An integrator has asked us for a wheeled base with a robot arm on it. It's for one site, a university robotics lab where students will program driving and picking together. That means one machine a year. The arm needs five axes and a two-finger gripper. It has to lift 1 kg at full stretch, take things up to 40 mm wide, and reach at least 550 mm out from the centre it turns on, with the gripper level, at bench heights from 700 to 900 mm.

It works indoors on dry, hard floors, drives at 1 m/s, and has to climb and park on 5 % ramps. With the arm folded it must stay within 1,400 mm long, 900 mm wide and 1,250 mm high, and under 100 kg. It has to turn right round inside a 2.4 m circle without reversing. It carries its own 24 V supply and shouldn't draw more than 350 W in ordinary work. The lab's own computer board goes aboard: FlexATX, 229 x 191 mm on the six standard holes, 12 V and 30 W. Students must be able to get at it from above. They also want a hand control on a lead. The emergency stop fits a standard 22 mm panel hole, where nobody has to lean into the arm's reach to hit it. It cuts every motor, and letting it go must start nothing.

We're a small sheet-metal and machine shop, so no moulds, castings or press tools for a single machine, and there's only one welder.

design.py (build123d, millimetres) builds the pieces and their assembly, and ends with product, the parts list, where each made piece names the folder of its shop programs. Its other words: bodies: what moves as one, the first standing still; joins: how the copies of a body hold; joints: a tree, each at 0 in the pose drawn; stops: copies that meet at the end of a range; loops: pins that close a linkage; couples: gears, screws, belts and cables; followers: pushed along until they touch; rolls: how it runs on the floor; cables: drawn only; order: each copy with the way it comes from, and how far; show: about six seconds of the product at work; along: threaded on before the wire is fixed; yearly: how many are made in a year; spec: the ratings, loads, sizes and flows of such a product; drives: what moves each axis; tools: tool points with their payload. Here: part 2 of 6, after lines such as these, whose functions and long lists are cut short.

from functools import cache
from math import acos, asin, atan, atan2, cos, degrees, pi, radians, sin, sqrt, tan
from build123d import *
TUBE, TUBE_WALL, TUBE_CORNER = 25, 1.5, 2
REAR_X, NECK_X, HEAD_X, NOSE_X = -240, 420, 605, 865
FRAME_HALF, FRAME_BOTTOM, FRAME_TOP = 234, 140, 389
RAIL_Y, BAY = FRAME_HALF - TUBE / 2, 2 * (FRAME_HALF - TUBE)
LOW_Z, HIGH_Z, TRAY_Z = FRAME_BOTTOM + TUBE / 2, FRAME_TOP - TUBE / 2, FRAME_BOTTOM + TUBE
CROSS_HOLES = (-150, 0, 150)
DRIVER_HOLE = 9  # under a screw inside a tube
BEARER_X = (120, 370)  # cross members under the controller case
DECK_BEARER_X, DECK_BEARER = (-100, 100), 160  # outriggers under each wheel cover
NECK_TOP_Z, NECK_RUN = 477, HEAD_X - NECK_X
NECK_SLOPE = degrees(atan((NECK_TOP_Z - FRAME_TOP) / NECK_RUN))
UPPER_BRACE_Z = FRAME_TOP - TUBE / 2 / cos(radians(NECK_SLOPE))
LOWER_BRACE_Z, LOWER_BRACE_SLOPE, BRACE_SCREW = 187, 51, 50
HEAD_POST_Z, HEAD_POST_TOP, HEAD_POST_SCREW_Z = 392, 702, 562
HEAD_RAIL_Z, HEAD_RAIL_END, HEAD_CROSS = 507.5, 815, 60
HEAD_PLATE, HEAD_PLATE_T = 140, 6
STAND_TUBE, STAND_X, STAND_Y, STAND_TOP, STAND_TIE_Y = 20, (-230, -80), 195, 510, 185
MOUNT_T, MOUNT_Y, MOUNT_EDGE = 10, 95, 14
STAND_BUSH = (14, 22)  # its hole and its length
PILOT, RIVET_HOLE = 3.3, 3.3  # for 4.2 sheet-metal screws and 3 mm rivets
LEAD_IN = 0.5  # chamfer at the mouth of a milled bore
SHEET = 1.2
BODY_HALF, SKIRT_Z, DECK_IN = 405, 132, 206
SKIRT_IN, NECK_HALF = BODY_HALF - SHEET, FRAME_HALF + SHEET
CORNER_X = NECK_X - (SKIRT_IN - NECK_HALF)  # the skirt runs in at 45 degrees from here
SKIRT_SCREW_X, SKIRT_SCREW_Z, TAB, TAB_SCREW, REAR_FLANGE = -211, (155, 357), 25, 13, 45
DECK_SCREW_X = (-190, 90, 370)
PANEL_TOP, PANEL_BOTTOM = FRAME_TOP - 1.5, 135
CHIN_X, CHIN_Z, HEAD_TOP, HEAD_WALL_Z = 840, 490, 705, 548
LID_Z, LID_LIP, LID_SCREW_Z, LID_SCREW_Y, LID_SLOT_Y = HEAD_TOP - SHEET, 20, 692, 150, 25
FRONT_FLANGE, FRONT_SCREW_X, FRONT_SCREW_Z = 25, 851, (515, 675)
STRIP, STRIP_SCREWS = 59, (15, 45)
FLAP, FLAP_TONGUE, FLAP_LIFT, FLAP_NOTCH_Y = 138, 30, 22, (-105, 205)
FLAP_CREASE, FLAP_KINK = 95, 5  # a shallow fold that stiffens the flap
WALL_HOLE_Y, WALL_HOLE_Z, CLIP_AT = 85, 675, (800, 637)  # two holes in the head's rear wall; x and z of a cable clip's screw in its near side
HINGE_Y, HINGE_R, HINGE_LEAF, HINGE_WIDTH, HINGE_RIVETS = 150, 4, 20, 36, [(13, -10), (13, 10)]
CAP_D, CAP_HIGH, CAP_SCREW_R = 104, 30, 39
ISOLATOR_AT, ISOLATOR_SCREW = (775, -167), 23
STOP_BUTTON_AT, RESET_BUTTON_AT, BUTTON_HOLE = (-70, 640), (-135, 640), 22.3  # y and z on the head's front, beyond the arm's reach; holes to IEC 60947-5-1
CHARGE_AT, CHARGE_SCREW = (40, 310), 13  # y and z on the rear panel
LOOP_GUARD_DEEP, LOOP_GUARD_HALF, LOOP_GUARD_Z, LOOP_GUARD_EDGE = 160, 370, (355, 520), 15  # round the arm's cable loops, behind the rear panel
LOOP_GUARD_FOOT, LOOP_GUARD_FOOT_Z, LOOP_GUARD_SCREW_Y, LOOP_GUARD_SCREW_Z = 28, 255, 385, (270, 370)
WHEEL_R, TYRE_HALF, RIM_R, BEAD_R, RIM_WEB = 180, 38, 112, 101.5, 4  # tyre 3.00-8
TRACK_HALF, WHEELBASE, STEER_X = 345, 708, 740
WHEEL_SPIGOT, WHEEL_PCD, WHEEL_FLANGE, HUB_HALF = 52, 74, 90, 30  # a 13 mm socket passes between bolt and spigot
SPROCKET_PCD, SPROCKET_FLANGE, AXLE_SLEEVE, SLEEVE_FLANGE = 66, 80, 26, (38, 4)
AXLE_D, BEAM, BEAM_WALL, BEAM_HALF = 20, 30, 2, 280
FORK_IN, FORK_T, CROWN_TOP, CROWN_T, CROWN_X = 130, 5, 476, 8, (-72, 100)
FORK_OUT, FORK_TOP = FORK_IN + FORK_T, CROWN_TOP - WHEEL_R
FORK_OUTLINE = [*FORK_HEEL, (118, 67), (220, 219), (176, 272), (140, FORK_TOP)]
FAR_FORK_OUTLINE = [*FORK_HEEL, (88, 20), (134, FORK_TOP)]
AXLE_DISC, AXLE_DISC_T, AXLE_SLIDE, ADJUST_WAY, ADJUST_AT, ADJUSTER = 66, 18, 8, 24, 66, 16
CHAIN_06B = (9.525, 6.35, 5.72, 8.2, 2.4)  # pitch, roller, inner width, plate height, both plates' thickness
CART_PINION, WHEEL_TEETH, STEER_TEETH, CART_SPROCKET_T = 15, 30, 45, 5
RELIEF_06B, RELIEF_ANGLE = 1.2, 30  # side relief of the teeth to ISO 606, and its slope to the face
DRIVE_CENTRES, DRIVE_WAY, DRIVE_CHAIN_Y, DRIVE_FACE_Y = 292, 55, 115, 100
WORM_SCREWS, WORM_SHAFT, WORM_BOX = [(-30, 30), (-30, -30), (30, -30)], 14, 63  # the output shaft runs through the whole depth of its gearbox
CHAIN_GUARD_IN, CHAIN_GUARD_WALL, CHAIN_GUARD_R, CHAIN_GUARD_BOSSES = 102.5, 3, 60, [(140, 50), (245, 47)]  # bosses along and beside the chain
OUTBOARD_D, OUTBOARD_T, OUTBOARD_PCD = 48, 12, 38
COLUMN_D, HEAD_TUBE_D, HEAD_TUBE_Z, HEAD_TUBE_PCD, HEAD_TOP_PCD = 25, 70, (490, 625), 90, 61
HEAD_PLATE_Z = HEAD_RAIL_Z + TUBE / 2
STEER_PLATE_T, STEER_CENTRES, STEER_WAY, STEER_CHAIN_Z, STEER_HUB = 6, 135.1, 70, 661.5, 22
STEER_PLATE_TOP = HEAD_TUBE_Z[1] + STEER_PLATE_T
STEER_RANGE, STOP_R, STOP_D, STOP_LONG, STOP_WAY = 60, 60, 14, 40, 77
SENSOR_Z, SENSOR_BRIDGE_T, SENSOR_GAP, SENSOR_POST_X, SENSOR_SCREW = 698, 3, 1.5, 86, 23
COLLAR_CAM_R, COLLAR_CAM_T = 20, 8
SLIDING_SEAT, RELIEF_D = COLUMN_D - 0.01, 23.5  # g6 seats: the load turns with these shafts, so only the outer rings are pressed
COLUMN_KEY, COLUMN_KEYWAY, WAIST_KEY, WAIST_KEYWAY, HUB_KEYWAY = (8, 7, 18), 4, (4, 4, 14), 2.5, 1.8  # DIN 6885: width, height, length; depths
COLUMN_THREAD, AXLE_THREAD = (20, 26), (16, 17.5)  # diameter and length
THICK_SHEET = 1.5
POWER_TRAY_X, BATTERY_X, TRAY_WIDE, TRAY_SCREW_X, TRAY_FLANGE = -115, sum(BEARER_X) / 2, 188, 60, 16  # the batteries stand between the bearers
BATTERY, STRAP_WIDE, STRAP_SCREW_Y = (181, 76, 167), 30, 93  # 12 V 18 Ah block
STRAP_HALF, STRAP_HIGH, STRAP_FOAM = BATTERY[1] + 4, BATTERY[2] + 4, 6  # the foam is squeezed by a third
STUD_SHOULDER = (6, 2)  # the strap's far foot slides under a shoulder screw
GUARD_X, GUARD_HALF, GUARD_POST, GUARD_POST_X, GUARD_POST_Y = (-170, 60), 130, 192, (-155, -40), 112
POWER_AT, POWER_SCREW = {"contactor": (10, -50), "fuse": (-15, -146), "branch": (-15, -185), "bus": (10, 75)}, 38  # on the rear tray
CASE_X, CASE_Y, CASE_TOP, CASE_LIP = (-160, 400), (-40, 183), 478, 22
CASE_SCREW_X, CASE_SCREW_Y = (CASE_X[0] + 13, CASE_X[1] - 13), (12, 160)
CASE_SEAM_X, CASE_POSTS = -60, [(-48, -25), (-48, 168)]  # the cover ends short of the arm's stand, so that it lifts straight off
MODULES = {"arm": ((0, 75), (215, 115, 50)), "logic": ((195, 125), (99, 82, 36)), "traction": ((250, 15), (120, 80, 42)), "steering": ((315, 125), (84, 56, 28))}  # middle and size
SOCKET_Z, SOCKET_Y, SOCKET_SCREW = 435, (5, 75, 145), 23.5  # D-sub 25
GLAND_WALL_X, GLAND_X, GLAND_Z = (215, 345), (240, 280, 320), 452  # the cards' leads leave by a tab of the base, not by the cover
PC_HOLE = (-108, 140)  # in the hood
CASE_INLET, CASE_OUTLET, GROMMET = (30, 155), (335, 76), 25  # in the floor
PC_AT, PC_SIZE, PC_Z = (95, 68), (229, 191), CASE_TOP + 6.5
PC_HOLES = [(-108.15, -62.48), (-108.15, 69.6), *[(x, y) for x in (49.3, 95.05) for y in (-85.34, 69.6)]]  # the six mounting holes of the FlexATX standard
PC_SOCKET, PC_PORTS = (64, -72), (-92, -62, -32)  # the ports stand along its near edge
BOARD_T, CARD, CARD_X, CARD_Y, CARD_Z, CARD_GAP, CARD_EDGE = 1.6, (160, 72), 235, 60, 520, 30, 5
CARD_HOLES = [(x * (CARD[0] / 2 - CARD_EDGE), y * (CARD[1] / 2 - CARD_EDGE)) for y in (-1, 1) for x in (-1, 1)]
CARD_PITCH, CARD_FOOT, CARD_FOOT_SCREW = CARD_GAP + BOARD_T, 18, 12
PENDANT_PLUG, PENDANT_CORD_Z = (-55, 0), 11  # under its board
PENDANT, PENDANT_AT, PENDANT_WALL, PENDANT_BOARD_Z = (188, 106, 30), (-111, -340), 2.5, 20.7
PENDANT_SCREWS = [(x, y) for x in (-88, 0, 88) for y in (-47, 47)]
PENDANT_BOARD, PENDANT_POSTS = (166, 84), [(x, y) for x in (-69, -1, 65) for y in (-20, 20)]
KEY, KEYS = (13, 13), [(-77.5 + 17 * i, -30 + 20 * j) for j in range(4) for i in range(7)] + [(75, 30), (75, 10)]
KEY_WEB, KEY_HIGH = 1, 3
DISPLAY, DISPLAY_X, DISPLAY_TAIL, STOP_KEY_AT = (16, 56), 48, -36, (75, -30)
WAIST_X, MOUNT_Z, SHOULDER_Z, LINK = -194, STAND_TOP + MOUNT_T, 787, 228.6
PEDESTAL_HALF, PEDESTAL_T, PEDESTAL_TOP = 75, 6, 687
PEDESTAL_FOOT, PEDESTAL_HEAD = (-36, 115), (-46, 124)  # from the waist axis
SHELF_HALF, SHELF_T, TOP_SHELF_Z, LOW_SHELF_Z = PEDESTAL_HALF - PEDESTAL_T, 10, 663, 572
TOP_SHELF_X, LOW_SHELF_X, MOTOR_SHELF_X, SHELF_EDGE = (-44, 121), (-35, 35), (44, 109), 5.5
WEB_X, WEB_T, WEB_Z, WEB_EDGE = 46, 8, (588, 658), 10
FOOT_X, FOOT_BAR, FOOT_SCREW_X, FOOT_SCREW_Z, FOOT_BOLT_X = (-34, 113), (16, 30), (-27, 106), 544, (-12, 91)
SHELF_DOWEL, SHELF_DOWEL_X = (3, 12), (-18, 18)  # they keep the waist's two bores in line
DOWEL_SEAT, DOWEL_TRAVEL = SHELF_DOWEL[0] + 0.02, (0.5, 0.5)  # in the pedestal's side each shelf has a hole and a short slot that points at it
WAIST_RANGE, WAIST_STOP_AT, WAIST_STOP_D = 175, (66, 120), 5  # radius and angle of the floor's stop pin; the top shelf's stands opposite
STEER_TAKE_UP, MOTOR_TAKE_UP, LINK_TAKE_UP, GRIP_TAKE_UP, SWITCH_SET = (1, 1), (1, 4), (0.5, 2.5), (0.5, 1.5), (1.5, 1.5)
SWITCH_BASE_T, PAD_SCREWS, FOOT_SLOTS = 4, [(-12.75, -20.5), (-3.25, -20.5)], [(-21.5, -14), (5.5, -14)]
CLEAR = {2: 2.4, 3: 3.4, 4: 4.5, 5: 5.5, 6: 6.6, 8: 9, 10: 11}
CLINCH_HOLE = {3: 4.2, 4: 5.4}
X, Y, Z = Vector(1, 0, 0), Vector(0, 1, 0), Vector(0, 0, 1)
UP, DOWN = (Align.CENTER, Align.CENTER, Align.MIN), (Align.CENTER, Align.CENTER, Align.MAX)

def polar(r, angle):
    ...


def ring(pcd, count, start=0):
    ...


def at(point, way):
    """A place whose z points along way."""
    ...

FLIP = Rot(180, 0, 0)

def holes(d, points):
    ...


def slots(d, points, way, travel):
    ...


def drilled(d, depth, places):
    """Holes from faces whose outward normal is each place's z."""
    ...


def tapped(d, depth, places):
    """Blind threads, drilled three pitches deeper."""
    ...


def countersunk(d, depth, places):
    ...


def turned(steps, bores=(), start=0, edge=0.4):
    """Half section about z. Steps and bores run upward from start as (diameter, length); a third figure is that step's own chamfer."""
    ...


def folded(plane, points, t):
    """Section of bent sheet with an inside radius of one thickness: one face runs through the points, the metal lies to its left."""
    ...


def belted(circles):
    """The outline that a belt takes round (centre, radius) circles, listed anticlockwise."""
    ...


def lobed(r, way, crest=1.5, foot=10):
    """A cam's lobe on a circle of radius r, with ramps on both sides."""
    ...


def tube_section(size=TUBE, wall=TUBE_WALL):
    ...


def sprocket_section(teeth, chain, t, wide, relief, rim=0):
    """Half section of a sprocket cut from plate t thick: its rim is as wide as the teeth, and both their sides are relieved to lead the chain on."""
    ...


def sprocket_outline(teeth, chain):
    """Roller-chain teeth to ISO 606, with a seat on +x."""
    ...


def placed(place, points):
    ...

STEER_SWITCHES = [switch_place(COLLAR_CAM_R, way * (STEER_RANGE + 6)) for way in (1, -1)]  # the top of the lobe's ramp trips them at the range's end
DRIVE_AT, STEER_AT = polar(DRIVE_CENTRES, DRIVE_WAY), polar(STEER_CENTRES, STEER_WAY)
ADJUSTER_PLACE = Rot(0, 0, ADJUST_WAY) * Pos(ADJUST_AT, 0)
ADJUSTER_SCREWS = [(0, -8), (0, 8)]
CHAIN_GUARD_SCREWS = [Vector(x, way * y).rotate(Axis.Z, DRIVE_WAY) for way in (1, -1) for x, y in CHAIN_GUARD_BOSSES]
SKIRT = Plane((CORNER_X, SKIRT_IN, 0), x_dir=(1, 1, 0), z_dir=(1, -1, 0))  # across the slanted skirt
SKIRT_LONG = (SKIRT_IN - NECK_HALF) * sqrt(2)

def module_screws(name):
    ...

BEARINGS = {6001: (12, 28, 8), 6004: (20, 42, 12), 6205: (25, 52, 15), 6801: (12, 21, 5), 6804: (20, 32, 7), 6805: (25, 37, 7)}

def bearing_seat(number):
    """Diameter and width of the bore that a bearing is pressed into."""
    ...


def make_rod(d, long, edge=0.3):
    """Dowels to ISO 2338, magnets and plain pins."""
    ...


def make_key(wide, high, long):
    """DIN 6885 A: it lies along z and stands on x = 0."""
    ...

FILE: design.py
def make_plug():
    """Hooded D-sub 25 plug with holes for its two locking screws."""
    with BuildPart() as plug:
        with BuildSketch(Plane.XZ):
            Polygon((-27, 0), (27, 0), (27, 14), (9, 36), (9, 42), (-9, 42), (-9, 36), (-27, 14), align=None)
        extrude(amount=8, both=True)
        with BuildSketch():
            Trapezoid(38.6, 8.2, 80)
        extrude(amount=4, mode=Mode.SUBTRACT)
        drilled(CLEAR[3], 30, [Pos(way * SOCKET_SCREW, 0, 30) for way in (-1, 1)])
        drilled(7.5, 30, [Pos(way * SOCKET_SCREW, 0, 39) for way in (-1, 1)])
    return plug.part


def make_computer_board():
    with BuildPart() as board:
        with BuildSketch():
            Rectangle(*PC_SIZE)
            holes(CLEAR[3], PC_HOLES)
        extrude(amount=BOARD_T)
        with Locations((0, 0, BOARD_T)):
            with Locations((-45, 5), (-35, 5)):  # memory modules
                Box(4, 130, 28, align=UP)
            with Locations(*[(x, 13 - PC_SIZE[1] / 2) for x in PC_PORTS]):
                Box(24, 26, 30, align=UP)
            with Locations(*[(x, y) for x in (5, 18) for y in (-70, -45, 50, 72)]):  # capacitors
                Cylinder(4, 16, align=UP)
    return board.part


def make_heat_sink(long, wide, high):
    with BuildPart() as sink:
        Box(long, wide, high, align=UP)
        with Locations((0, 0, 5)):
            with GridLocations(6, 0, long // 6 - 1, 1):
                Box(3.5, wide, high, align=UP, mode=Mode.SUBTRACT)
    return sink.part


def make_block(long, wide, high):
    """Small bought parts that are plain blocks: a power plug, a display, a membrane key."""
    with BuildPart() as block:
        with BuildSketch():
            RectangleRounded(long, wide, 1.5)
        extrude(amount=high)
    return block.part


def make_hinge_leaf(fixed):
    """Friction hinge about z. The fixed leaf lies along -x and has the outer knuckles, the pin and a stop at 90 degrees."""
    way, third = -1 if fixed else 1, HINGE_WIDTH / 3
    knuckles = [-third, third] if fixed else [0]
    with BuildPart() as leaf:
        with Locations((way * (HINGE_LEAF + HINGE_R + 0.3) / 2, 1 - HINGE_R)):
            Box(HINGE_LEAF - HINGE_R - 0.3, 2, HINGE_WIDTH)
        with Locations(*[(0, 0, z) for z in knuckles]):
            Cylinder(HINGE_R, third - 0.1)
            with Locations((way * 3, 1 - HINGE_R)):
                Box(6, 2, third - 0.1)
            if fixed:
                with Locations((0, 4.5)):
                    Box(4, 5, third - 0.1)
        Cylinder(2 if fixed else 2.02, HINGE_WIDTH - 1, mode=Mode.ADD if fixed else Mode.SUBTRACT)
        drilled(3.1, 2, [at((way * x, 2 - HINGE_R, z), Y) for x, z in HINGE_RIVETS])
    return leaf.part


# ================================================================ frame: square tube along x
def make_tube(long, size=TUBE, wall=TUBE_WALL):
    with BuildPart() as tube:
        extrude(tube_section(size, wall), long)
        drilled(4, wall, [Pos(long / 2, 0, size / 2)])  # vent
    return tube.part


def make_upper_rail():
    with BuildPart() as rail:
        extrude(tube_section(), NECK_X - REAR_X)
        drilled(PILOT, TUBE_WALL, [Pos(x - REAR_X, 0, TUBE / 2) for x in DECK_SCREW_X])
    return rail.part


def make_lower_rail():
    with BuildPart() as rail:
        extrude(tube_section(), NECK_X - REAR_X)
        screws = [tray + way * TRAY_SCREW_X - REAR_X for tray in (POWER_TRAY_X, BATTERY_X) for way in (-1, 1)]
        drilled(CLEAR[4], TUBE_WALL, [Pos(x, 0, TUBE / 2) for x in screws])
        drilled(DRIVER_HOLE, TUBE_WALL, [Pos(x, 0, -TUBE / 2) * FLIP for x in screws])  # the trays' screws go in from below
    return rail.part


def make_frame_post():
    return make_tube(FRAME_TOP - FRAME_BOTTOM - 2 * TUBE)


def make_cross_member():
    with BuildPart() as member:
        extrude(tube_section(), BAY / 2, both=True)
        drilled(PILOT, TUBE_WALL, [Pos(x, 0, TUBE / 2) for x in CROSS_HOLES])
    return member.part


def make_brace(slope, top_holes=()):
    """A neck brace, mitred to stand between two upright faces."""
    long, cut = NECK_RUN / cos(radians(slope)), polar(1, -slope)
    with BuildPart() as brace:
        extrude(tube_section(), 2 * long, both=True)
        split(bisect_by=Plane((0, 0, 0), z_dir=cut))
        split(bisect_by=Plane((long, 0, 0), z_dir=-cut))
        drilled(PILOT, TUBE, [Pos(BRACE_SCREW, 0, TUBE / 2)])
        if top_holes:
            drilled(PILOT, TUBE_WALL, [at((s + TUBE / 2 * tan(radians(slope)), TUBE / 2, 0), Y) for s in top_holes])
    return brace.part


def make_upper_brace():
    return make_brace(NECK_SLOPE, STRIP_SCREWS)


def make_lower_brace():
    return make_brace(LOWER_BRACE_SLOPE)


def make_head_post():
    with BuildPart() as post:
        extrude(tube_section(), HEAD_POST_TOP - HEAD_POST_Z)
        drilled(PILOT, TUBE_WALL, [Pos(z - HEAD_POST_Z, 0, TUBE / 2) for z in (HEAD_WALL_Z + 30, LID_SCREW_Z)])
        drilled(PILOT, TUBE, [at((HEAD_POST_SCREW_Z - HEAD_POST_Z, TUBE / 2, 0), Y)])
    return post.part


def make_head_rail():
    return make_tube(HEAD_RAIL_END - HEAD_X - TUBE)


def make_head_plate():
    with BuildPart() as plate:
        with BuildSketch():
            RectangleRounded(HEAD_PLATE, HEAD_PLATE + 20, 8)
            Circle(HEAD_TUBE_D / 2 + 0.2, mode=Mode.SUBTRACT)
            holes(CLEAR[6], ring(HEAD_TUBE_PCD, 4, 45))
        extrude(amount=HEAD_PLATE_T)
    return plate.part


def make_stop_pin():
    return make_rod(STOP_D, STOP_LONG, 0)


def make_axle_beam():
    return make_tube(2 * BEAM_HALF, BEAM, BEAM_WALL)


def make_stub_axle():
    """From the beam's end outward: collar, shoulder, two 6004 seats and an M16 thread."""
    with BuildPart() as axle:
        revolve(turned([(BEAM - 2 * BEAM_WALL - 0.2, 30), (38, 6), (26, TRACK_HALF - HUB_HALF - BEAM_HALF - 6), (AXLE_D, 2 * HUB_HALF - 0.5), (13, 4), (*AXLE_THREAD, 1.4)], start=-30), Axis.Z)
    return axle.part


def make_deck_bearer():
    return make_tube(DECK_BEARER, STAND_TUBE)


def make_stand_leg():
    return make_tube(STAND_TOP - STAND_TUBE - FRAME_TOP, STAND_TUBE)


def make_stand_rail():
    with BuildPart() as rail:
        extrude(tube_section(STAND_TUBE), STAND_Y + STAND_TUBE / 2, both=True)
        drilled(STAND_BUSH[0], STAND_TUBE, [Pos(way * MOUNT_Y, 0, STAND_TUBE / 2) for way in (-1, 1)])
    return rail.part


def make_stand_bush():
    """Welded through a stand rail and tapped M8, so that the arm's bolts don't crush the tube."""
    return make_sleeve(8, STAND_BUSH[0] - 0.1, STAND_BUSH[1])


def make_stand_tie():
    return make_tube(STAND_X[1] - STAND_X[0] - STAND_TUBE, STAND_TUBE)


# ================================================================ skin
def make_far_wheel_cover():
    """Deck, side skirt and slanted skirt from one blank; z = 0 is the frame's top."""
    drop, rear, seam, end = SKIRT_Z - FRAME_TOP, REAR_X - SHEET, 1.5, SKIRT_LONG - 3
    front = SKIRT.from_local_coords((-SHEET, 0, end))
    with BuildPart() as cover:
        with BuildSketch():
            Polygon((rear, DECK_IN), (front.X, DECK_IN), front, (CORNER_X - SHEET * tan(pi / 8), SKIRT_IN - SHEET), (rear, SKIRT_IN - SHEET), align=None)
            holes(CLEAR[4], [(x, RAIL_Y) for x in DECK_SCREW_X])
        extrude(amount=SHEET)
        extrude(folded(Plane.YZ.offset(rear), [(SKIRT_IN - 4, 0), (SKIRT_IN, 0), (SKIRT_IN, drop)], SHEET), CORNER_X - seam - rear, dir=X)
        extrude(folded(SKIRT.offset(seam), [(-4, 0), (0, 0), (0, drop)], SHEET), end - seam, dir=SKIRT.z_dir)
        drilled(CLEAR[5], SHEET, [at((SKIRT_SCREW_X, BODY_HALF, z - FRAME_TOP), Y) for z in SKIRT_SCREW_Z])
        drilled(CLEAR[5], SHEET, [at(SKIRT.from_local_coords((SHEET, z - FRAME_TOP, SKIRT_LONG - TAB_SCREW)), SKIRT.x_dir) for z in SKIRT_SCREW_Z])
    return cover.part


def make_near_wheel_cover():
    with BuildPart() as cover:
        add(mirror(make_far_wheel_cover(), Plane.XZ, mode=Mode.PRIVATE))
    return cover.part


def neck_screws():
    """x and z of the screws that hold a neck panel to the frame."""
    return [Vector(NECK_X, UPPER_BRACE_Z) + polar(BRACE_SCREW, NECK_SLOPE), Vector(NECK_X, LOWER_BRACE_Z) + polar(BRACE_SCREW, LOWER_BRACE_SLOPE), Vector(HEAD_X + TUBE / 2, HEAD_POST_SCREW_Z)]


def make_far_neck_panel():
    """The side of neck and head box, with a tab behind the slanted skirt; its origin is on the floor under the rear axle."""
    root, wall = NECK_X + 4, HEAD_X - SHEET
    slope = lambda x: (x, FRAME_TOP + (x - NECK_X) * tan(radians(NECK_SLOPE)) + 1.4)
    with BuildPart() as panel:
        with BuildSketch(Plane.XZ.offset(-NECK_HALF)) as outline:
            Polygon((root, PANEL_BOTTOM), (CHIN_X, CHIN_Z), (NOSE_X, CHIN_Z), (NOSE_X, LID_Z), (wall, LID_Z), slope(wall), slope(root), align=None)
            fillet(outline.vertices().group_by(Axis.Y)[-1], 2)
            holes(CLEAR[4], neck_screws() + [(FRONT_SCREW_X, z) for z in FRONT_SCREW_Z])
        extrude(amount=SHEET)
        extrude(folded(Plane.XY.offset(PANEL_BOTTOM), [(root, NECK_HALF), (NECK_X, NECK_HALF), Vector(NECK_X, NECK_HALF) + polar(TAB, 135)], SHEET), PANEL_TOP - PANEL_BOTTOM, dir=Z)
        drilled(CLINCH_HOLE[4], SHEET, [at(SKIRT.from_local_coords((0, z, SKIRT_LONG - TAB_SCREW)), SKIRT.x_dir) for z in SKIRT_SCREW_Z])
    return panel.part


def make_near_neck_panel():
    with BuildPart() as panel:
        add(mirror(make_far_neck_panel(), Plane.XZ, mode=Mode.PRIVATE))
        drilled(CLEAR[4], SHEET, [at((CLIP_AT[0], -NECK_HALF, CLIP_AT[1]), -Y)])
    return panel.part


def make_rear_panel():
    """x = 0 is the frame's rear face."""
    with BuildPart() as panel:
        extrude(folded(Plane.XY.offset(SKIRT_Z), [(REAR_FLANGE, SKIRT_IN), (-SHEET, SKIRT_IN), (-SHEET, -SKIRT_IN), (REAR_FLANGE, -SKIRT_IN)], SHEET), PANEL_TOP - SKIRT_Z, dir=Z)
        drilled(CLEAR[4], SHEET, [at((0, y, z), X) for y in CROSS_HOLES[::2] for z in (LOW_Z, HIGH_Z)])
        drilled(CLINCH_HOLE[4], SHEET, [at((SKIRT_SCREW_X - REAR_X, way * SKIRT_IN, z), Y * way) for way in (-1, 1) for z in SKIRT_SCREW_Z])
        drilled(18.4, SHEET, [at((0, *CHARGE_AT), X)])
        drilled(CLEAR[3], SHEET, [at((0, CHARGE_AT[0] + way * CHARGE_SCREW, CHARGE_AT[1]), X) for way in (-1, 1)])
        drilled(CLINCH_HOLE[4], SHEET, [at((0, way * LOOP_GUARD_SCREW_Y, z), X) for way in (-1, 1) for z in LOOP_GUARD_SCREW_Z])
    return panel.part


def make_loop_guard():
    """Three walls, open above; x = 0 lies on the rear panel, z = 0 on the floor. Folded edges stiffen the rear wall."""
    t, deep, half, (low, high) = THICK_SHEET, LOOP_GUARD_DEEP, LOOP_GUARD_HALF, LOOP_GUARD_Z
    foot, foot_top = half + LOOP_GUARD_FOOT, PANEL_TOP - 1
    with BuildPart() as guard:
        extrude(folded(Plane.XY, [(-t, foot), (-t, half), (-deep, half), (-deep, -half), (-t, -half), (-t, -foot)], t), high, dir=Z)
        with BuildSketch(Plane.XZ):  # its outline from the side: feet on the panel, and room below for the charging plug
            Polygon((1, LOOP_GUARD_FOOT_Z), (1, foot_top), (-5, foot_top), (-5, high - 4), (-deep - 1, high - 4), (-deep - 1, low + 4), (20 - deep, low + 4), (-10, LOOP_GUARD_FOOT_Z), align=None)
        extrude(amount=BODY_HALF, both=True, mode=Mode.INTERSECT)
        extrude(folded(Plane.XZ, [(LOOP_GUARD_EDGE - deep, high), (-deep, high), (-deep, low), (LOOP_GUARD_EDGE - deep, low)], t), half - 4, both=True)
        drilled(CLEAR[4], t, [at((-t, way * LOOP_GUARD_SCREW_Y, z), -X) for way in (-1, 1) for z in LOOP_GUARD_SCREW_Z])
    return guard.part


def make_head_wall():
    """The head box's rear wall; x runs across the cart, y = 0 is its lower edge."""
    with BuildPart() as wall:
        with BuildSketch():
            RectangleRounded(2 * FRAME_HALF - 0.4, HEAD_POST_TOP - HEAD_WALL_Z, 1.5, align=(Align.CENTER, Align.MIN))
            holes(CLEAR[4], [(way * RAIL_Y, y) for way in (-1, 1) for y in (30, LID_SCREW_Z - HEAD_WALL_Z)])
            holes(CLEAR[5], [(way * WALL_HOLE_Y, WALL_HOLE_Z - HEAD_WALL_Z) for way in (-1, 1)])
        extrude(amount=SHEET)
    return wall.part


def make_head_front():
    """x = 0 is its outer face."""
    with BuildPart() as front:
        extrude(folded(Plane.XY.offset(CHIN_Z), [(-FRONT_FLANGE, -FRAME_HALF), (0, -FRAME_HALF), (0, FRAME_HALF), (-FRONT_FLANGE, FRAME_HALF)], SHEET), HEAD_POST_TOP - CHIN_Z, dir=Z)
        drilled(CLINCH_HOLE[4], SHEET, [at((FRONT_SCREW_X - NOSE_X, way * FRAME_HALF, z), Y * way) for way in (-1, 1) for z in FRONT_SCREW_Z])
        drilled(CLINCH_HOLE[4], SHEET, [at((0, way * LID_SCREW_Y, LID_SCREW_Z), X) for way in (-1, 1)])
        drilled(BUTTON_HOLE, SHEET, [at((0, *p), X) for p in (STOP_BUTTON_AT, RESET_BUTTON_AT)])
    return front.part


def make_head_lid():
    """Its origin is on the steering axis, on the underside."""
    rear, front, switch = HEAD_X - SHEET - STEER_X, NOSE_X - STEER_X, Vector(ISOLATOR_AT) - Vector(STEER_X, 0)
    with BuildPart() as lid:
        extrude(folded(Plane.XZ, [(rear, SHEET - LID_LIP), (rear, 0), (front, 0), (front, SHEET - LID_LIP)], SHEET), NECK_HALF, both=True)
        with BuildSketch():
            Circle(32)
            with Locations((rear / 2 - 1, LID_SLOT_Y - 3)):  # narrow slot behind the cap
                SlotOverall(-rear - 16, 6)
            with Locations(*ring(2 * CAP_SCREW_R, 3)):
                Circle(CLEAR[3] / 2)
            with Locations(switch):
                Circle(14.3)
                with GridLocations(2 * ISOLATOR_SCREW, 0, 2, 1):
                    Circle(CLEAR[4] / 2)
        extrude(amount=SHEET, mode=Mode.SUBTRACT)
        drilled(CLEAR[5], SHEET, [at((rear, way * RAIL_Y, LID_SCREW_Z - LID_Z), X) for way in (-1, 1)])
        drilled(CLEAR[5], SHEET, [at((front, way * LID_SCREW_Y, LID_SCREW_Z - LID_Z), -X) for way in (-1, 1)])
    return lid.part


def make_lid_cap():
    r = CAP_D / 2
    with BuildPart() as cap:
        with BuildSketch(Plane.XZ) as section:
            Polygon((34, 0), (r, 0), (r, 5), (r - 5, 6), (r - 8, 17), (28, 19), (26, CAP_HIGH), (19, CAP_HIGH), (18, CAP_HIGH - 5), (0, CAP_HIGH - 5), (0, CAP_HIGH - 8), (22, CAP_HIGH - 8), (24, 15), (33, 13), align=None)
            fillet([v for v in section.vertices() if v.Y > 16 and v.X > 25], 2)
        revolve(axis=Axis.Z)
        drilled(2.3, 11, [Pos(p) * FLIP for p in ring(2 * CAP_SCREW_R, 3)])
    return cap.part


def make_neck_strip():
    """x runs up the slope."""
    with BuildPart() as strip:
        with BuildSketch():
            RectangleRounded(STRIP, 2 * FRAME_HALF - 1, 1.5, align=(Align.MIN, Align.CENTER))
            holes(CLEAR[4], [(s, way * RAIL_Y) for s in STRIP_SCREWS for way in (-1, 1)])
            holes(RIVET_HOLE, [(STRIP + 1 - x, way * HINGE_Y + y) for x, y in HINGE_RIVETS for way in (-1, 1)])
        extrude(amount=SHEET)
    return strip.part


def make_neck_flap():
    """x runs from the hinge; the tongue passes between the head posts when it is shut."""
    half, (near, far) = FRAME_HALF - 0.5, FLAP_NOTCH_Y
    crease = Pos(FLAP_CREASE, 0) * Rot(0, -FLAP_KINK, 0)
    end, tip = FLAP - FLAP_CREASE, FLAP + FLAP_TONGUE - FLAP_CREASE
    with BuildPart() as flap:
        extrude(folded(Plane.XZ, [(1, 0), (FLAP_CREASE, 0), Vector(FLAP_CREASE, 0) + polar(tip + 5, FLAP_KINK)], SHEET), half, both=True)
        with BuildSketch(crease) as notches:
            Polygon((end, -half - 5), (tip + 10, -half - 5), (tip + 10, half + 5), (end, half + 5), (end, far), (tip, far), (tip, near), (end, near), align=None)
            fillet(notches.vertices(), 2)
        extrude(amount=2 * SHEET, both=True, mode=Mode.SUBTRACT)
        drilled(RIVET_HOLE, SHEET, [Pos(x, way * HINGE_Y + y, SHEET) for x, y in HINGE_RIVETS for way in (-1, 1)])
    return flap.part


# ================================================================ wheels, fork and steering
def hub_bores(long):
    outside, wide = bearing_seat(6004)
    return [(outside, wide), (36, long - 2 * wide), (outside, wide)]


def make_rear_hub():
    """z = 0 is the wheel's middle, +z its outer side."""
    flange = 14
    with BuildPart() as hub:
        revolve(turned([(WHEEL_SPIGOT, HUB_HALF - RIM_WEB / 2 - flange), (WHEEL_FLANGE, flange), (WHEEL_SPIGOT - 0.1, HUB_HALF + RIM_WEB / 2)], hub_bores(2 * HUB_HALF), -HUB_HALF, 0.6), Axis.Z)
        drilled(8, flange, [Pos(p - Z * RIM_WEB / 2) for p in ring(WHEEL_PCD, 4)])
    return hub.part


FRONT_HUB_END = DRIVE_CHAIN_Y + CART_SPROCKET_T / 2


def make_front_hub():
    """z = 0 is the wheel's middle, +z the chain side; the rim goes on from the other side."""
    flange, seat = 14, FRONT_HUB_END - CART_SPROCKET_T
    with BuildPart() as hub:
        revolve(turned([(WHEEL_SPIGOT - 0.1, HUB_HALF + RIM_WEB / 2), (WHEEL_FLANGE, flange), (WHEEL_SPIGOT, seat - RIM_WEB / 2 - 2 * flange), (SPROCKET_FLANGE, flange), (WHEEL_SPIGOT - 0.1, CART_SPROCKET_T)],
                       hub_bores(HUB_HALF + FRONT_HUB_END), -HUB_HALF, 0.6), Axis.Z)
        drilled(8, flange, [Pos(p + Z * z) for pcd, z in ((WHEEL_PCD, RIM_WEB / 2 + flange), (SPROCKET_PCD, seat)) for p in ring(pcd, 4)])
    return hub.part


def make_sleeve(bore, outside, long):
    with BuildPart() as sleeve:
        revolve(turned([(outside, long)], [(bore, long)], edge=0.3), Axis.Z)
    return sleeve.part


def make_rear_hub_sleeve():
    return make_sleeve(AXLE_D + 0.2, AXLE_SLEEVE, 2 * HUB_HALF - 2 * BEARINGS[6004][2])


def make_front_hub_sleeve():
    return make_sleeve(AXLE_D + 0.2, AXLE_SLEEVE, HUB_HALF + FRONT_HUB_END - 2 * BEARINGS[6004][2])


def make_axle_sleeve(long):
    """Its flange, at z = 0, bridges the fork plate's slot."""
    with BuildPart() as sleeve:
        revolve(turned([SLEEVE_FLANGE, (AXLE_SLEEVE, long - SLEEVE_FLANGE[1])], [(AXLE_D + 0.2, long)], edge=0.3), Axis.Z)
    return sleeve.part


def make_long_axle_sleeve():
    return make_axle_sleeve(FORK_IN - HUB_HALF)


def make_short_axle_sleeve():
    return make_axle_sleeve(FORK_IN - FRONT_HUB_END)


def make_front_axle():
    half = FORK_OUT + 7
    with BuildPart() as axle:
        revolve(turned([(AXLE_D - 0.01, 2 * half)], start=-half, edge=1), Axis.Z)
        tapped(10, 22, [Pos(0, 0, half), Pos(0, 0, -half) * FLIP])
    return axle.part


def make_axle_disc():
    with BuildPart() as disc:
        revolve(turned([(AXLE_DISC, AXLE_DISC_T, 1.5)], [(AXLE_D + 0.1, 8), (CLEAR[10], AXLE_DISC_T - 12), (30, 4)]), Axis.Z)
    return disc.part


def make_chain_adjuster():
    """A block on the fork plate; its screw pushes the axle disc along -x."""
    with BuildPart() as block:
        Box(ADJUSTER, 26, ADJUSTER, align=UP)
        drilled(6, ADJUSTER, [at((ADJUSTER / 2, 0, ADJUSTER / 2), X)])
        drilled(CLEAR[4], ADJUSTER, [Pos(*p, ADJUSTER) for p in ADJUSTER_SCREWS])
    return block.part


def make_wheel_sprocket():
    with BuildPart() as sprocket:
        with BuildSketch():
            add(sprocket_outline(WHEEL_TEETH, CHAIN_06B))
            Circle(WHEEL_SPIGOT / 2, mode=Mode.SUBTRACT)
            holes(8.4, ring(SPROCKET_PCD, 4))
        extrude(amount=CART_SPROCKET_T)
        revolve(sprocket_section(WHEEL_TEETH, CHAIN_06B, CART_SPROCKET_T, CART_SPROCKET_T, RELIEF_06B), Axis.Z, mode=Mode.INTERSECT)
    return sprocket.part


def fork_outline(corners):
    with BuildSketch() as outline:
        Polygon(*corners, align=None)
        fillet(outline.vertices(), 4)
        SlotCenterToCenter(AXLE_SLIDE, AXLE_D + 0.3, rotation=ADJUST_WAY, mode=Mode.SUBTRACT)
        holes(4, [(ADJUSTER_PLACE * Pos(p)).position for p in ADJUSTER_SCREWS])
    return outline.sketch


def make_near_fork_plate():
    """Its origin is the axle."""
    with BuildPart() as plate:
        with BuildSketch():
            add(fork_outline(FORK_OUTLINE))
            holes(20.2, [DRIVE_AT])
            holes(4, [DRIVE_AT + p for p in ring(OUTBOARD_PCD, 3, 90)])
            holes(CLEAR[6], [DRIVE_AT + Vector(p) for p in WORM_SCREWS])
            holes(CLEAR[4], CHAIN_GUARD_SCREWS)
        extrude(amount=FORK_T)
    return plate.part


def make_far_fork_plate():
    with BuildPart() as plate:
        extrude(fork_outline(FAR_FORK_OUTLINE), FORK_T)
    return plate.part


def make_chain_guard(way):
    """Half of the case round the traction chain, behind the near fork plate; it draws off along x, to the front if way is 1. Its origin is the axle."""
    wall, (upper, _, lower) = CHAIN_GUARD_WALL, [DRIVE_AT + Vector(p) for p in WORM_SCREWS]
    outline = lambda inset: belted([((0, 0), CHAIN_GUARD_R - inset), (lower, 10 - inset), (DRIVE_AT, 33 - inset), (upper, 10 - inset)])
    seam = [Vector(x + way * 0.2, y) for x, y in ((0, -80), (0, 50), (upper.X, lower.Y - 20), (upper.X, FORK_TOP))]
    with BuildPart() as guard:
        with BuildSketch(Plane.XY.offset(CHAIN_GUARD_IN)):
            add(outline(0))
            add(outline(wall), mode=Mode.SUBTRACT)
            with Locations(*CHAIN_GUARD_SCREWS):
                Circle(5)
        extrude(amount=FORK_IN - CHAIN_GUARD_IN)
        with BuildSketch(Plane.XY.offset(CHAIN_GUARD_IN)):
            add(outline(0))
            Circle(SPROCKET_FLANGE / 2 + AXLE_SLIDE / 2 + 1, mode=Mode.SUBTRACT)
            with Locations(DRIVE_AT - Vector(38, 38)):  # the gearbox closes this corner
                Rectangle(90, 90, align=Align.MIN, mode=Mode.SUBTRACT)
        extrude(amount=wall)
        with BuildSketch(Plane.XY.offset(FORK_IN - wall)):
            Circle(CHAIN_GUARD_R - 1)
            Circle(SLEEVE_FLANGE[0] / 2 + AXLE_SLIDE / 2 + 1, mode=Mode.SUBTRACT)
        extrude(amount=wall)
        drilled(PILOT, 14, [Pos(p + Z * FORK_IN) for p in CHAIN_GUARD_SCREWS])
        with BuildSketch():
            Polygon(*[*seam, Vector(way * 300, FORK_TOP), Vector(way * 300, -80)][::-way], align=None)
        extrude(amount=FORK_OUT, mode=Mode.INTERSECT)
    return guard.part


def make_rear_chain_guard():
    return make_chain_guard(-1)


def make_front_chain_guard():
    return make_chain_guard(1)


def make_fork_crown():
    """Its origin is on the steering axis."""
    with BuildPart() as crown:
        with BuildSketch():
            with Locations((sum(CROWN_X) / 2, 0)):
                Rectangle(CROWN_X[1] - CROWN_X[0], 2 * FORK_IN)
            with Locations((-STOP_R, 0)):  # a lobe round the stop pin
                Circle(STOP_D / 2 + 10)
            Circle(12.1, mode=Mode.SUBTRACT)
            holes(STOP_D + 0.2, [(-STOP_R, 0)])
            with Locations((22, -82), (22, 82)):  # windows that lighten it and pass the motor's leads
                RectangleRounded(110, 50, 20, mode=Mode.SUBTRACT)
        extrude(amount=CROWN_T)
    return crown.part


STEER_NUT_Z, STEER_KEY_Z = STEER_CHAIN_Z + CART_SPROCKET_T / 2, STEER_CHAIN_Z - 9
COLUMN_TOP, SENSOR_FACE = STEER_NUT_Z + 3 + COLUMN_THREAD[1], SENSOR_Z + SENSOR_BRIDGE_T


def make_steering_column():
    """From the crown's top upward: shoulder, a 6205's seat, relief, the seat of a 6205, cam and sprocket, and an M20 x 1.5 thread."""
    (low, high), seat = HEAD_TUBE_Z, BEARINGS[6205][2] + 4
    with BuildPart() as column:
        revolve(turned([(24, CROWN_T + 3), (33, low - CROWN_TOP), (SLIDING_SEAT, seat, LEAD_IN), (RELIEF_D, high - low - 2 * seat), (SLIDING_SEAT, STEER_NUT_Z - 0.5 - high + seat, LEAD_IN),
                        (17.6, 3.5), (*COLUMN_THREAD, 1.1)], start=-CROWN_T - 3), Axis.Z)
        add(Pos(COLUMN_D / 2 - COLUMN_KEYWAY, 0, STEER_KEY_Z - CROWN_TOP) * make_key(*COLUMN_KEY), mode=Mode.SUBTRACT)  # keyway to DIN 6885
        drilled(6.05, 5, [Pos(0, 0, COLUMN_TOP - CROWN_TOP)])
    return column.part


def make_magnet_holder():
    """It keeps the sensor's magnet off the steel column, which would shunt its field."""
    long = SENSOR_FACE - SENSOR_GAP - COLUMN_TOP
    with BuildPart() as holder:
        revolve(turned([(6, 4.5), (12, long)], start=-4.5), Axis.Z)
        drilled(6.05, 3, [Pos(0, 0, long)])
    return holder.part


def make_column_spacer():
    """Between the inner rings, so that the column's nut is drawn tight without loading the balls."""
    return make_sleeve(COLUMN_D + 0.2, 32, HEAD_TUBE_Z[1] - HEAD_TUBE_Z[0] - 2 * BEARINGS[6205][2])


def make_head_tube():
    """z = 0 is the face that lies on the head plate."""
    below, above, flange = HEAD_PLATE_Z + HEAD_PLATE_T - HEAD_TUBE_Z[0], HEAD_TUBE_Z[1] - HEAD_PLATE_Z - HEAD_PLATE_T, 10
    outside, wide = bearing_seat(6205)
    with BuildPart() as tube:
        revolve(turned([(HEAD_TUBE_D, below), (HEAD_TUBE_PCD + 16, flange), (HEAD_TUBE_D, above - flange)], [(outside, wide), (47, below + above - 2 * wide), (outside, wide)], -below, 0.6), Axis.Z)
        drilled(6, flange, [Pos(p + Z * flange) for p in ring(HEAD_TUBE_PCD, 4, 45)])
        tapped(5, 12, [Pos(p + Z * above) for p in ring(HEAD_TOP_PCD, 3)])
    return tube.part


STEER_MOTOR_SCREWS = [STEER_AT + Vector(p) for p in WORM_SCREWS]


def make_steering_plate():
    """It closes the head tube and carries the steering motor, the limit switches and the sensor's posts."""
    with BuildPart() as plate:
        with BuildSketch():
            add(belted([((SENSOR_POST_X, 0), 12), (STEER_AT + Vector(30, 30), 12), (STEER_AT + Vector(-30, 30), 12), ((-SENSOR_POST_X, 0), 12), ((0, 0), 50)]))
            Circle(23.5, mode=Mode.SUBTRACT)
            holes(20, [STEER_AT])
            slots(CLEAR[6], STEER_MOTOR_SCREWS, STEER_WAY, STEER_TAKE_UP)
            holes(CLEAR[5], [(way * SENSOR_POST_X, 0) for way in (-1, 1)])
            holes(3, [p for place in STEER_SWITCHES for p in placed(place, FOOT_SLOTS)])
        extrude(amount=STEER_PLATE_T)
        countersunk(5, STEER_PLATE_T, [Pos(p + Z * STEER_PLATE_T) for p in ring(HEAD_TOP_PCD, 3)])
    return plate.part


def make_column_sleeve():
    return make_sleeve(COLUMN_D + 0.2, 32, STEER_NUT_Z - STEER_HUB - COLLAR_CAM_T - HEAD_TUBE_Z[1])


def make_collar_cam():
    """The switch cam of the steering column and of the waist shaft."""
    with BuildPart() as cam:
        with BuildSketch():
            Circle(COLLAR_CAM_R)
            add(lobed(COLLAR_CAM_R, 0))
            Circle(COLUMN_D / 2 + 0.02, mode=Mode.SUBTRACT)
        extrude(amount=COLLAR_CAM_T)
        drilled(4, COLLAR_CAM_R, [at((-COLLAR_CAM_R, 0, COLLAR_CAM_T / 2), -X)])
    return cam.part


def make_pillar(d, long, thread):
    """A round spacer, tapped at both ends."""
    with BuildPart() as pillar:
        revolve(turned([(d, long)], edge=0.3), Axis.Z)
        tapped(thread, 2.5 * thread, [Pos(0, 0, long), FLIP])
    return pillar.part


def make_sensor_post():
    return make_pillar(10, SENSOR_Z - STEER_PLATE_TOP, 5)


def make_sensor_bridge():
    with BuildPart() as bridge:
        with BuildSketch():
            SlotCenterToCenter(2 * SENSOR_POST_X, 30)
            Circle(8, mode=Mode.SUBTRACT)
            holes(CLEAR[5], [(way * SENSOR_POST_X, 0) for way in (-1, 1)])
            holes(3, [(way * SENSOR_SCREW, 0) for way in (-1, 1)])
        extrude(amount=SENSOR_BRIDGE_T)
    return bridge.part


def make_outboard_housing():
    """It carries the outer end of the traction gearbox's shaft."""
    outside, wide = bearing_seat(6001)
    with BuildPart() as housing:
        revolve(turned([(20, 4), (OUTBOARD_D, OUTBOARD_T)], [(16, OUTBOARD_T + 3 - wide), (23, 1), (outside, wide)], -4), Axis.Z)
        drilled(CLEAR[4], OUTBOARD_T, [Pos(p + Z * OUTBOARD_T) for p in ring(OUTBOARD_PCD, 3, 90)])
    return housing.part

# ================================================================ supply and controls
def make_tray(nuts, posts=()):
    """A channel from rail to rail."""
    half = TRAY_WIDE / 2
    with BuildPart() as tray:
        extrude(folded(Plane.XZ, [(-half, TRAY_FLANGE), (-half, 0), (half, 0), (half, TRAY_FLANGE)], THICK_SHEET), FRAME_HALF, both=True)
        drilled(CLINCH_HOLE[4], THICK_SHEET, [Pos(*p, THICK_SHEET) for p in TRAY_SCREWS + nuts])
        if posts:
            drilled(CLEAR[5], THICK_SHEET, [Pos(x - POWER_TRAY_X, way * GUARD_POST_Y, THICK_SHEET) for x in posts for way in (-1, 1)])
    return tray.part


TRAY_SCREWS = [(x * TRAY_SCREW_X, y * RAIL_Y) for x in (-1, 1) for y in (-1, 1)]
STRAP_SCREWS = [(0, way * STRAP_SCREW_Y) for way in (-1, 1)]
POWER_SCREWS = [(x + way * POWER_SCREW, y) for x, y in POWER_AT.values() for way in (-1, 1)]


def make_battery_tray():
    return make_tray(STRAP_SCREWS)


def make_power_tray():
    return make_tray(POWER_SCREWS, GUARD_POST_X)


def make_battery_strap():
    half, foot = STRAP_HALF, STRAP_SCREW_Y + 10
    with BuildPart() as strap:
        extrude(folded(Plane.YZ, [(-foot, 0), (-half, 0), (-half, STRAP_HIGH), (half, STRAP_HIGH), (half, 0), (foot, 0)], THICK_SHEET), STRAP_WIDE / 2, both=True)
        with BuildSketch():
            with Locations(STRAP_SCREWS[0]):
                Circle(CLEAR[5] / 2)
            with Locations((STRAP_WIDE / 2, STRAP_SCREW_Y)):  # open to the front, so that the strap slides off its stud
                SlotCenterToCenter(STRAP_WIDE, STUD_SHOULDER[0] + 0.4)
        extrude(amount=THICK_SHEET, mode=Mode.SUBTRACT)
    return strap.part


def make_guard_post():
    return make_pillar(10, GUARD_POST, 5)


def make_power_guard():
    with BuildPart() as guard:
        extrude(folded(Plane.YZ.offset(GUARD_X[0]), [(-GUARD_HALF, -12), (-GUARD_HALF, 0), (GUARD_HALF, 0), (GUARD_HALF, -12)], THICK_SHEET), GUARD_X[1] - GUARD_X[0], dir=X)
        drilled(CLEAR[5], THICK_SHEET, [Pos(x, way * GUARD_POST_Y, THICK_SHEET) for x in GUARD_POST_X for way in (-1, 1)])
    return guard.part


CASE_HIGH = CASE_TOP - THICK_SHEET - FRAME_TOP
CASE_SCREWS = [(x, y) for x in CASE_SCREW_X for y in CASE_SCREW_Y]
CASE_FEET = [(x, y) for x in BEARER_X for y in CROSS_HOLES[1:]]
CARD_ENDS = (CARD_X - BOARD_T, CARD_X + 4 * CARD_PITCH)
CARD_FEET = [(end + way * CARD_FOOT_SCREW, CARD_Y + y) for end, way in zip(CARD_ENDS, (-1, 1)) for y, _ in CARD_HOLES[:2]]


def make_case_base():
    """Floor and both end walls of the controller case, and a tab for the leads in its far side; z = 0 is the frame's top."""
    (rear, front), inside = CASE_X, (CASE_Y[0] + THICK_SHEET + 1.6, CASE_Y[1] - THICK_SHEET - 1.6)
    with BuildPart() as base:
        extrude(folded(Plane.XZ.offset(-inside[0]), [(rear + CASE_LIP, CASE_HIGH), (rear, CASE_HIGH), (rear, 0), (front, 0), (front, CASE_HIGH), (front - CASE_LIP, CASE_HIGH)], THICK_SHEET), inside[1] - inside[0], dir=Y)
        extrude(folded(Plane.YZ.offset(GLAND_WALL_X[0]), [(inside[1] - 5, 0), (CASE_Y[1] + 2, 0), (CASE_Y[1] + 2, CASE_HIGH - 5)], THICK_SHEET), GLAND_WALL_X[1] - GLAND_WALL_X[0], dir=X)
        drilled(GROMMET, THICK_SHEET, [at((x, CASE_Y[1] + 2, GLAND_Z - FRAME_TOP), Y) for x in GLAND_X])
        drilled(CLEAR[4], THICK_SHEET, [Pos(*p, THICK_SHEET) for p in CASE_FEET + CASE_POSTS] + [Pos(Vector(MODULES[name][0]) + p + Z * THICK_SHEET) for name in MODULES for p in module_screws(name)])
        drilled(CLINCH_HOLE[4], THICK_SHEET, [Pos(*p, CASE_HIGH) for p in CASE_SCREWS])
        drilled(GROMMET, THICK_SHEET, [Pos(*p, THICK_SHEET) for p in (CASE_INLET, CASE_OUTLET)])
        with BuildSketch(Plane.YZ.offset(rear)):
            with Locations(*[(y, SOCKET_Z - FRAME_TOP) for y in SOCKET_Y]):
                RectangleRounded(40, 11, 2)
                with GridLocations(2 * SOCKET_SCREW, 0, 2, 1):
                    Circle(1.6)
        extrude(amount=THICK_SHEET, mode=Mode.SUBTRACT)
    return base.part


CASE_DROP = FRAME_TOP + 1 - CASE_TOP


def case_section(x):
    near, far = CASE_Y
    return folded(Plane.YZ.offset(x), [(far, CASE_DROP), (far, 0), (near, 0), (near, CASE_DROP)], THICK_SHEET)


def make_case_hood():
    """The end of the case that lies under the arm's stand; z = 0 is its top face."""
    with BuildPart() as hood:
        extrude(case_section(CASE_X[0]), CASE_SEAM_X - 0.5 - CASE_X[0], dir=X)
        drilled(CLEAR[4], THICK_SHEET, [Pos(*p) for p in CASE_SCREWS[:2]])
        drilled(GROMMET, THICK_SHEET, [Pos(*PC_HOLE)])
    return hood.part


def make_case_cover():
    """z = 0 is its top face."""
    with BuildPart() as cover:
        extrude(case_section(CASE_SEAM_X), CASE_X[1] - CASE_SEAM_X, dir=X)
        drilled(CLEAR[4], THICK_SHEET, [Pos(*p) for p in CASE_SCREWS[2:] + CASE_POSTS])
        drilled(CLINCH_HOLE[3], THICK_SHEET, [Pos(Vector(PC_AT) + Vector(p)) for p in PC_HOLES])
        drilled(CLEAR[3], THICK_SHEET, [Pos(*p) for p in CARD_FEET])
        with BuildSketch(Plane.XZ.offset(-CASE_Y[1])):  # vents in the far side, and the notch that drops over the base's tab
            with Locations(((CASE_SEAM_X + GLAND_WALL_X[0]) / 2, CASE_DROP / 2)):
                with GridLocations(14, 0, 18, 1):
                    SlotOverall(50, 6, rotation=90)
            with Locations((sum(GLAND_WALL_X) / 2, CASE_DROP)):
                RectangleRounded(GLAND_WALL_X[1] - GLAND_WALL_X[0] + 2, 2 * (-CASE_DROP - 8), 3)
        extrude(amount=THICK_SHEET, mode=Mode.SUBTRACT)
    return cover.part


def make_case_post():
    return make_pillar(10, CASE_HIGH - THICK_SHEET, 4)


def make_card_foot():
    """An angle: its upright lies on a card at x = 0, its foot points along +x."""
    high = CARD_Z + CARD_HOLES[0][1] - CASE_TOP
    with BuildPart() as foot:
        extrude(folded(Plane.XZ, [(0, high + 5), (0, 0), (CARD_FOOT, 0)], THICK_SHEET), 5, both=True)
        drilled(CLEAR[3], THICK_SHEET, [at((THICK_SHEET, 0, high), X), Pos(CARD_FOOT_SCREW, 0, THICK_SHEET)])
    return foot.part


def make_card():
    """The bare board of a servo or controller card."""
    with BuildPart() as card:
        with BuildSketch():
            Rectangle(*CARD)
            holes(3.2, CARD_HOLES)
        extrude(amount=BOARD_T)
    return card.part


make_servo_card = make_arm_card = make_cart_card = make_card


def make_pendant_case():
    long, wide, high = PENDANT
    ledge = high - THICK_SHEET
    with BuildPart() as case:
        with BuildSketch():
            RectangleRounded(long, wide, 5)
        extrude(amount=high)
        with BuildSketch(Plane.XY.offset(PENDANT_WALL)):
            RectangleRounded(long - 2 * PENDANT_WALL, wide - 2 * PENDANT_WALL, 2.5)
        extrude(amount=high, mode=Mode.SUBTRACT)
        with Locations(*PENDANT_SCREWS):
            Cylinder(4.2, ledge, align=UP)
        with Locations(*PENDANT_POSTS):
            Cylinder(3.5, PENDANT_BOARD_Z, align=UP)
        drilled(2.3, 11, [Pos(*p, ledge) for p in PENDANT_SCREWS] + [Pos(*p, PENDANT_BOARD_Z) for p in PENDANT_POSTS])
        drilled(10.5, PENDANT_WALL, [at((-long / 2, 0, PENDANT_CORD_Z), -X)])  # for the M10 cord gland
    return case.part


def make_pendant_face():
    with BuildPart() as face:
        with BuildSketch():
            RectangleRounded(PENDANT[0] - 2 * PENDANT_WALL - 0.6, PENDANT[1] - 2 * PENDANT_WALL - 0.6, 2.5)
            holes(3.2, PENDANT_SCREWS)
            with Locations(*KEYS):
                RectangleRounded(KEY[0] + 0.8, KEY[1] + 0.8, 2, mode=Mode.SUBTRACT)
            with Locations((DISPLAY_X, 0)):
                RectangleRounded(*DISPLAY, 1, mode=Mode.SUBTRACT)
            with Locations(STOP_KEY_AT):  # the stop key's tail
                SlotOverall(9, 2, mode=Mode.SUBTRACT)
        extrude(amount=THICK_SHEET)
    return face.part


def make_key_mat():
    """The rubber web that carries the keys; z = 0 is the underside of the pendant's face."""
    with BuildPart() as mat:
        with BuildSketch():
            RectangleRounded(174, 82, 2)
            with Locations((DISPLAY_X, -4)):
                Rectangle(DISPLAY[0] + 8, 76, mode=Mode.SUBTRACT)
            with Locations((STOP_KEY_AT[0], -26)):
                Rectangle(34, 48, mode=Mode.SUBTRACT)
        extrude(amount=-KEY_WEB)
    return mat.part


def make_pendant_key():
    with BuildPart() as key:
        with BuildSketch():
            RectangleRounded(*KEY, 1.8)
        extrude(amount=KEY_HIGH)
    return key.part


def make_pendant_board():
    with BuildPart() as board:
        with BuildSketch():
            Rectangle(*PENDANT_BOARD)
            holes(3.2, PENDANT_POSTS)
        extrude(amount=BOARD_T)
    return board.part


# ================================================================ arm: pedestal (x = 0 is the waist axis)
FOOT_Y = SHELF_HALF - FOOT_BAR[0] / 2
MOUNT_BOLTS = [(x - WAIST_X, way * MOUNT_Y) for x in STAND_X for way in (-1, 1)]
FOOT_BOLTS = [(x, way * FOOT_Y) for x in FOOT_BOLT_X for way in (-1, 1)]


def shelf_screw_x(span):
    return span[0] + SHELF_EDGE, span[1] - SHELF_EDGE


PEDESTAL_SCREWS = (
    [(x, TOP_SHELF_Z + SHELF_T / 2) for x in shelf_screw_x(TOP_SHELF_X)]
    + [(x, LOW_SHELF_Z + SHELF_T / 2) for x in shelf_screw_x(LOW_SHELF_X) + shelf_screw_x(MOTOR_SHELF_X)]
    + [(WEB_X, WEB_Z[0] + WEB_EDGE), (WEB_X, WEB_Z[1] - WEB_EDGE)]
    + [(x, FOOT_SCREW_Z) for x in FOOT_SCREW_X])
SHELF_DOWELS = [(x, z + SHELF_T / 2) for z in (TOP_SHELF_Z, LOW_SHELF_Z) for x in SHELF_DOWEL_X]
DOWEL_HOLES, DOWEL_SLOTS = ([(x, z - MOUNT_Z) for x, z in SHELF_DOWELS[k::2]] for k in (0, 1))
FLOOR_STOP, SHELF_STOP = polar(*WAIST_STOP_AT), -polar(*WAIST_STOP_AT)


def make_mounting_plate():
    rear, front = MOUNT_BOLTS[0][0], MOUNT_BOLTS[-1][0]
    with BuildPart() as plate:
        with BuildSketch():
            with Locations(((rear + front) / 2, 0)):
                RectangleRounded(front - rear + 2 * MOUNT_EDGE, 2 * (MOUNT_Y + MOUNT_EDGE), 8)
                RectangleRounded(110, 80, 20, mode=Mode.SUBTRACT)  # the way to the waist chain
            holes(CLEAR[8], MOUNT_BOLTS)
            holes(CLEAR[6], FOOT_BOLTS)
        extrude(amount=MOUNT_T)
    return plate.part


def make_pedestal_side():
    high = PEDESTAL_TOP - MOUNT_Z
    with BuildPart() as plate:
        with BuildSketch() as outline:
            Polygon((PEDESTAL_FOOT[0], 0), (PEDESTAL_FOOT[1], 0), (PEDESTAL_HEAD[1], high), (PEDESTAL_HEAD[0], high), align=None)
            fillet(outline.vertices(), 1.5)
            holes(CLEAR[4], [(x, z - MOUNT_Z) for x, z in PEDESTAL_SCREWS])
            holes(DOWEL_SEAT, DOWEL_HOLES)
            slots(DOWEL_SEAT, DOWEL_SLOTS, 0, DOWEL_TRAVEL)
            holes(CLEAR[5], [(x, LOW_SHELF_Z + SHELF_T / 2 - MOUNT_Z) for x in shelf_screw_x(MOTOR_SHELF_X)])  # the motor's shelf slides to tension the chain
        extrude(amount=PEDESTAL_T)
    return plate.part


def shelf_outline(span, half=SHELF_HALF):
    with BuildSketch() as outline:
        with Locations((sum(span) / 2, 0)):
            Rectangle(span[1] - span[0], 2 * half)
    return outline.sketch


def edge_places(xs, half, z):
    return [at((x, way * half, z), Y * way) for x in xs for way in (-1, 1)]
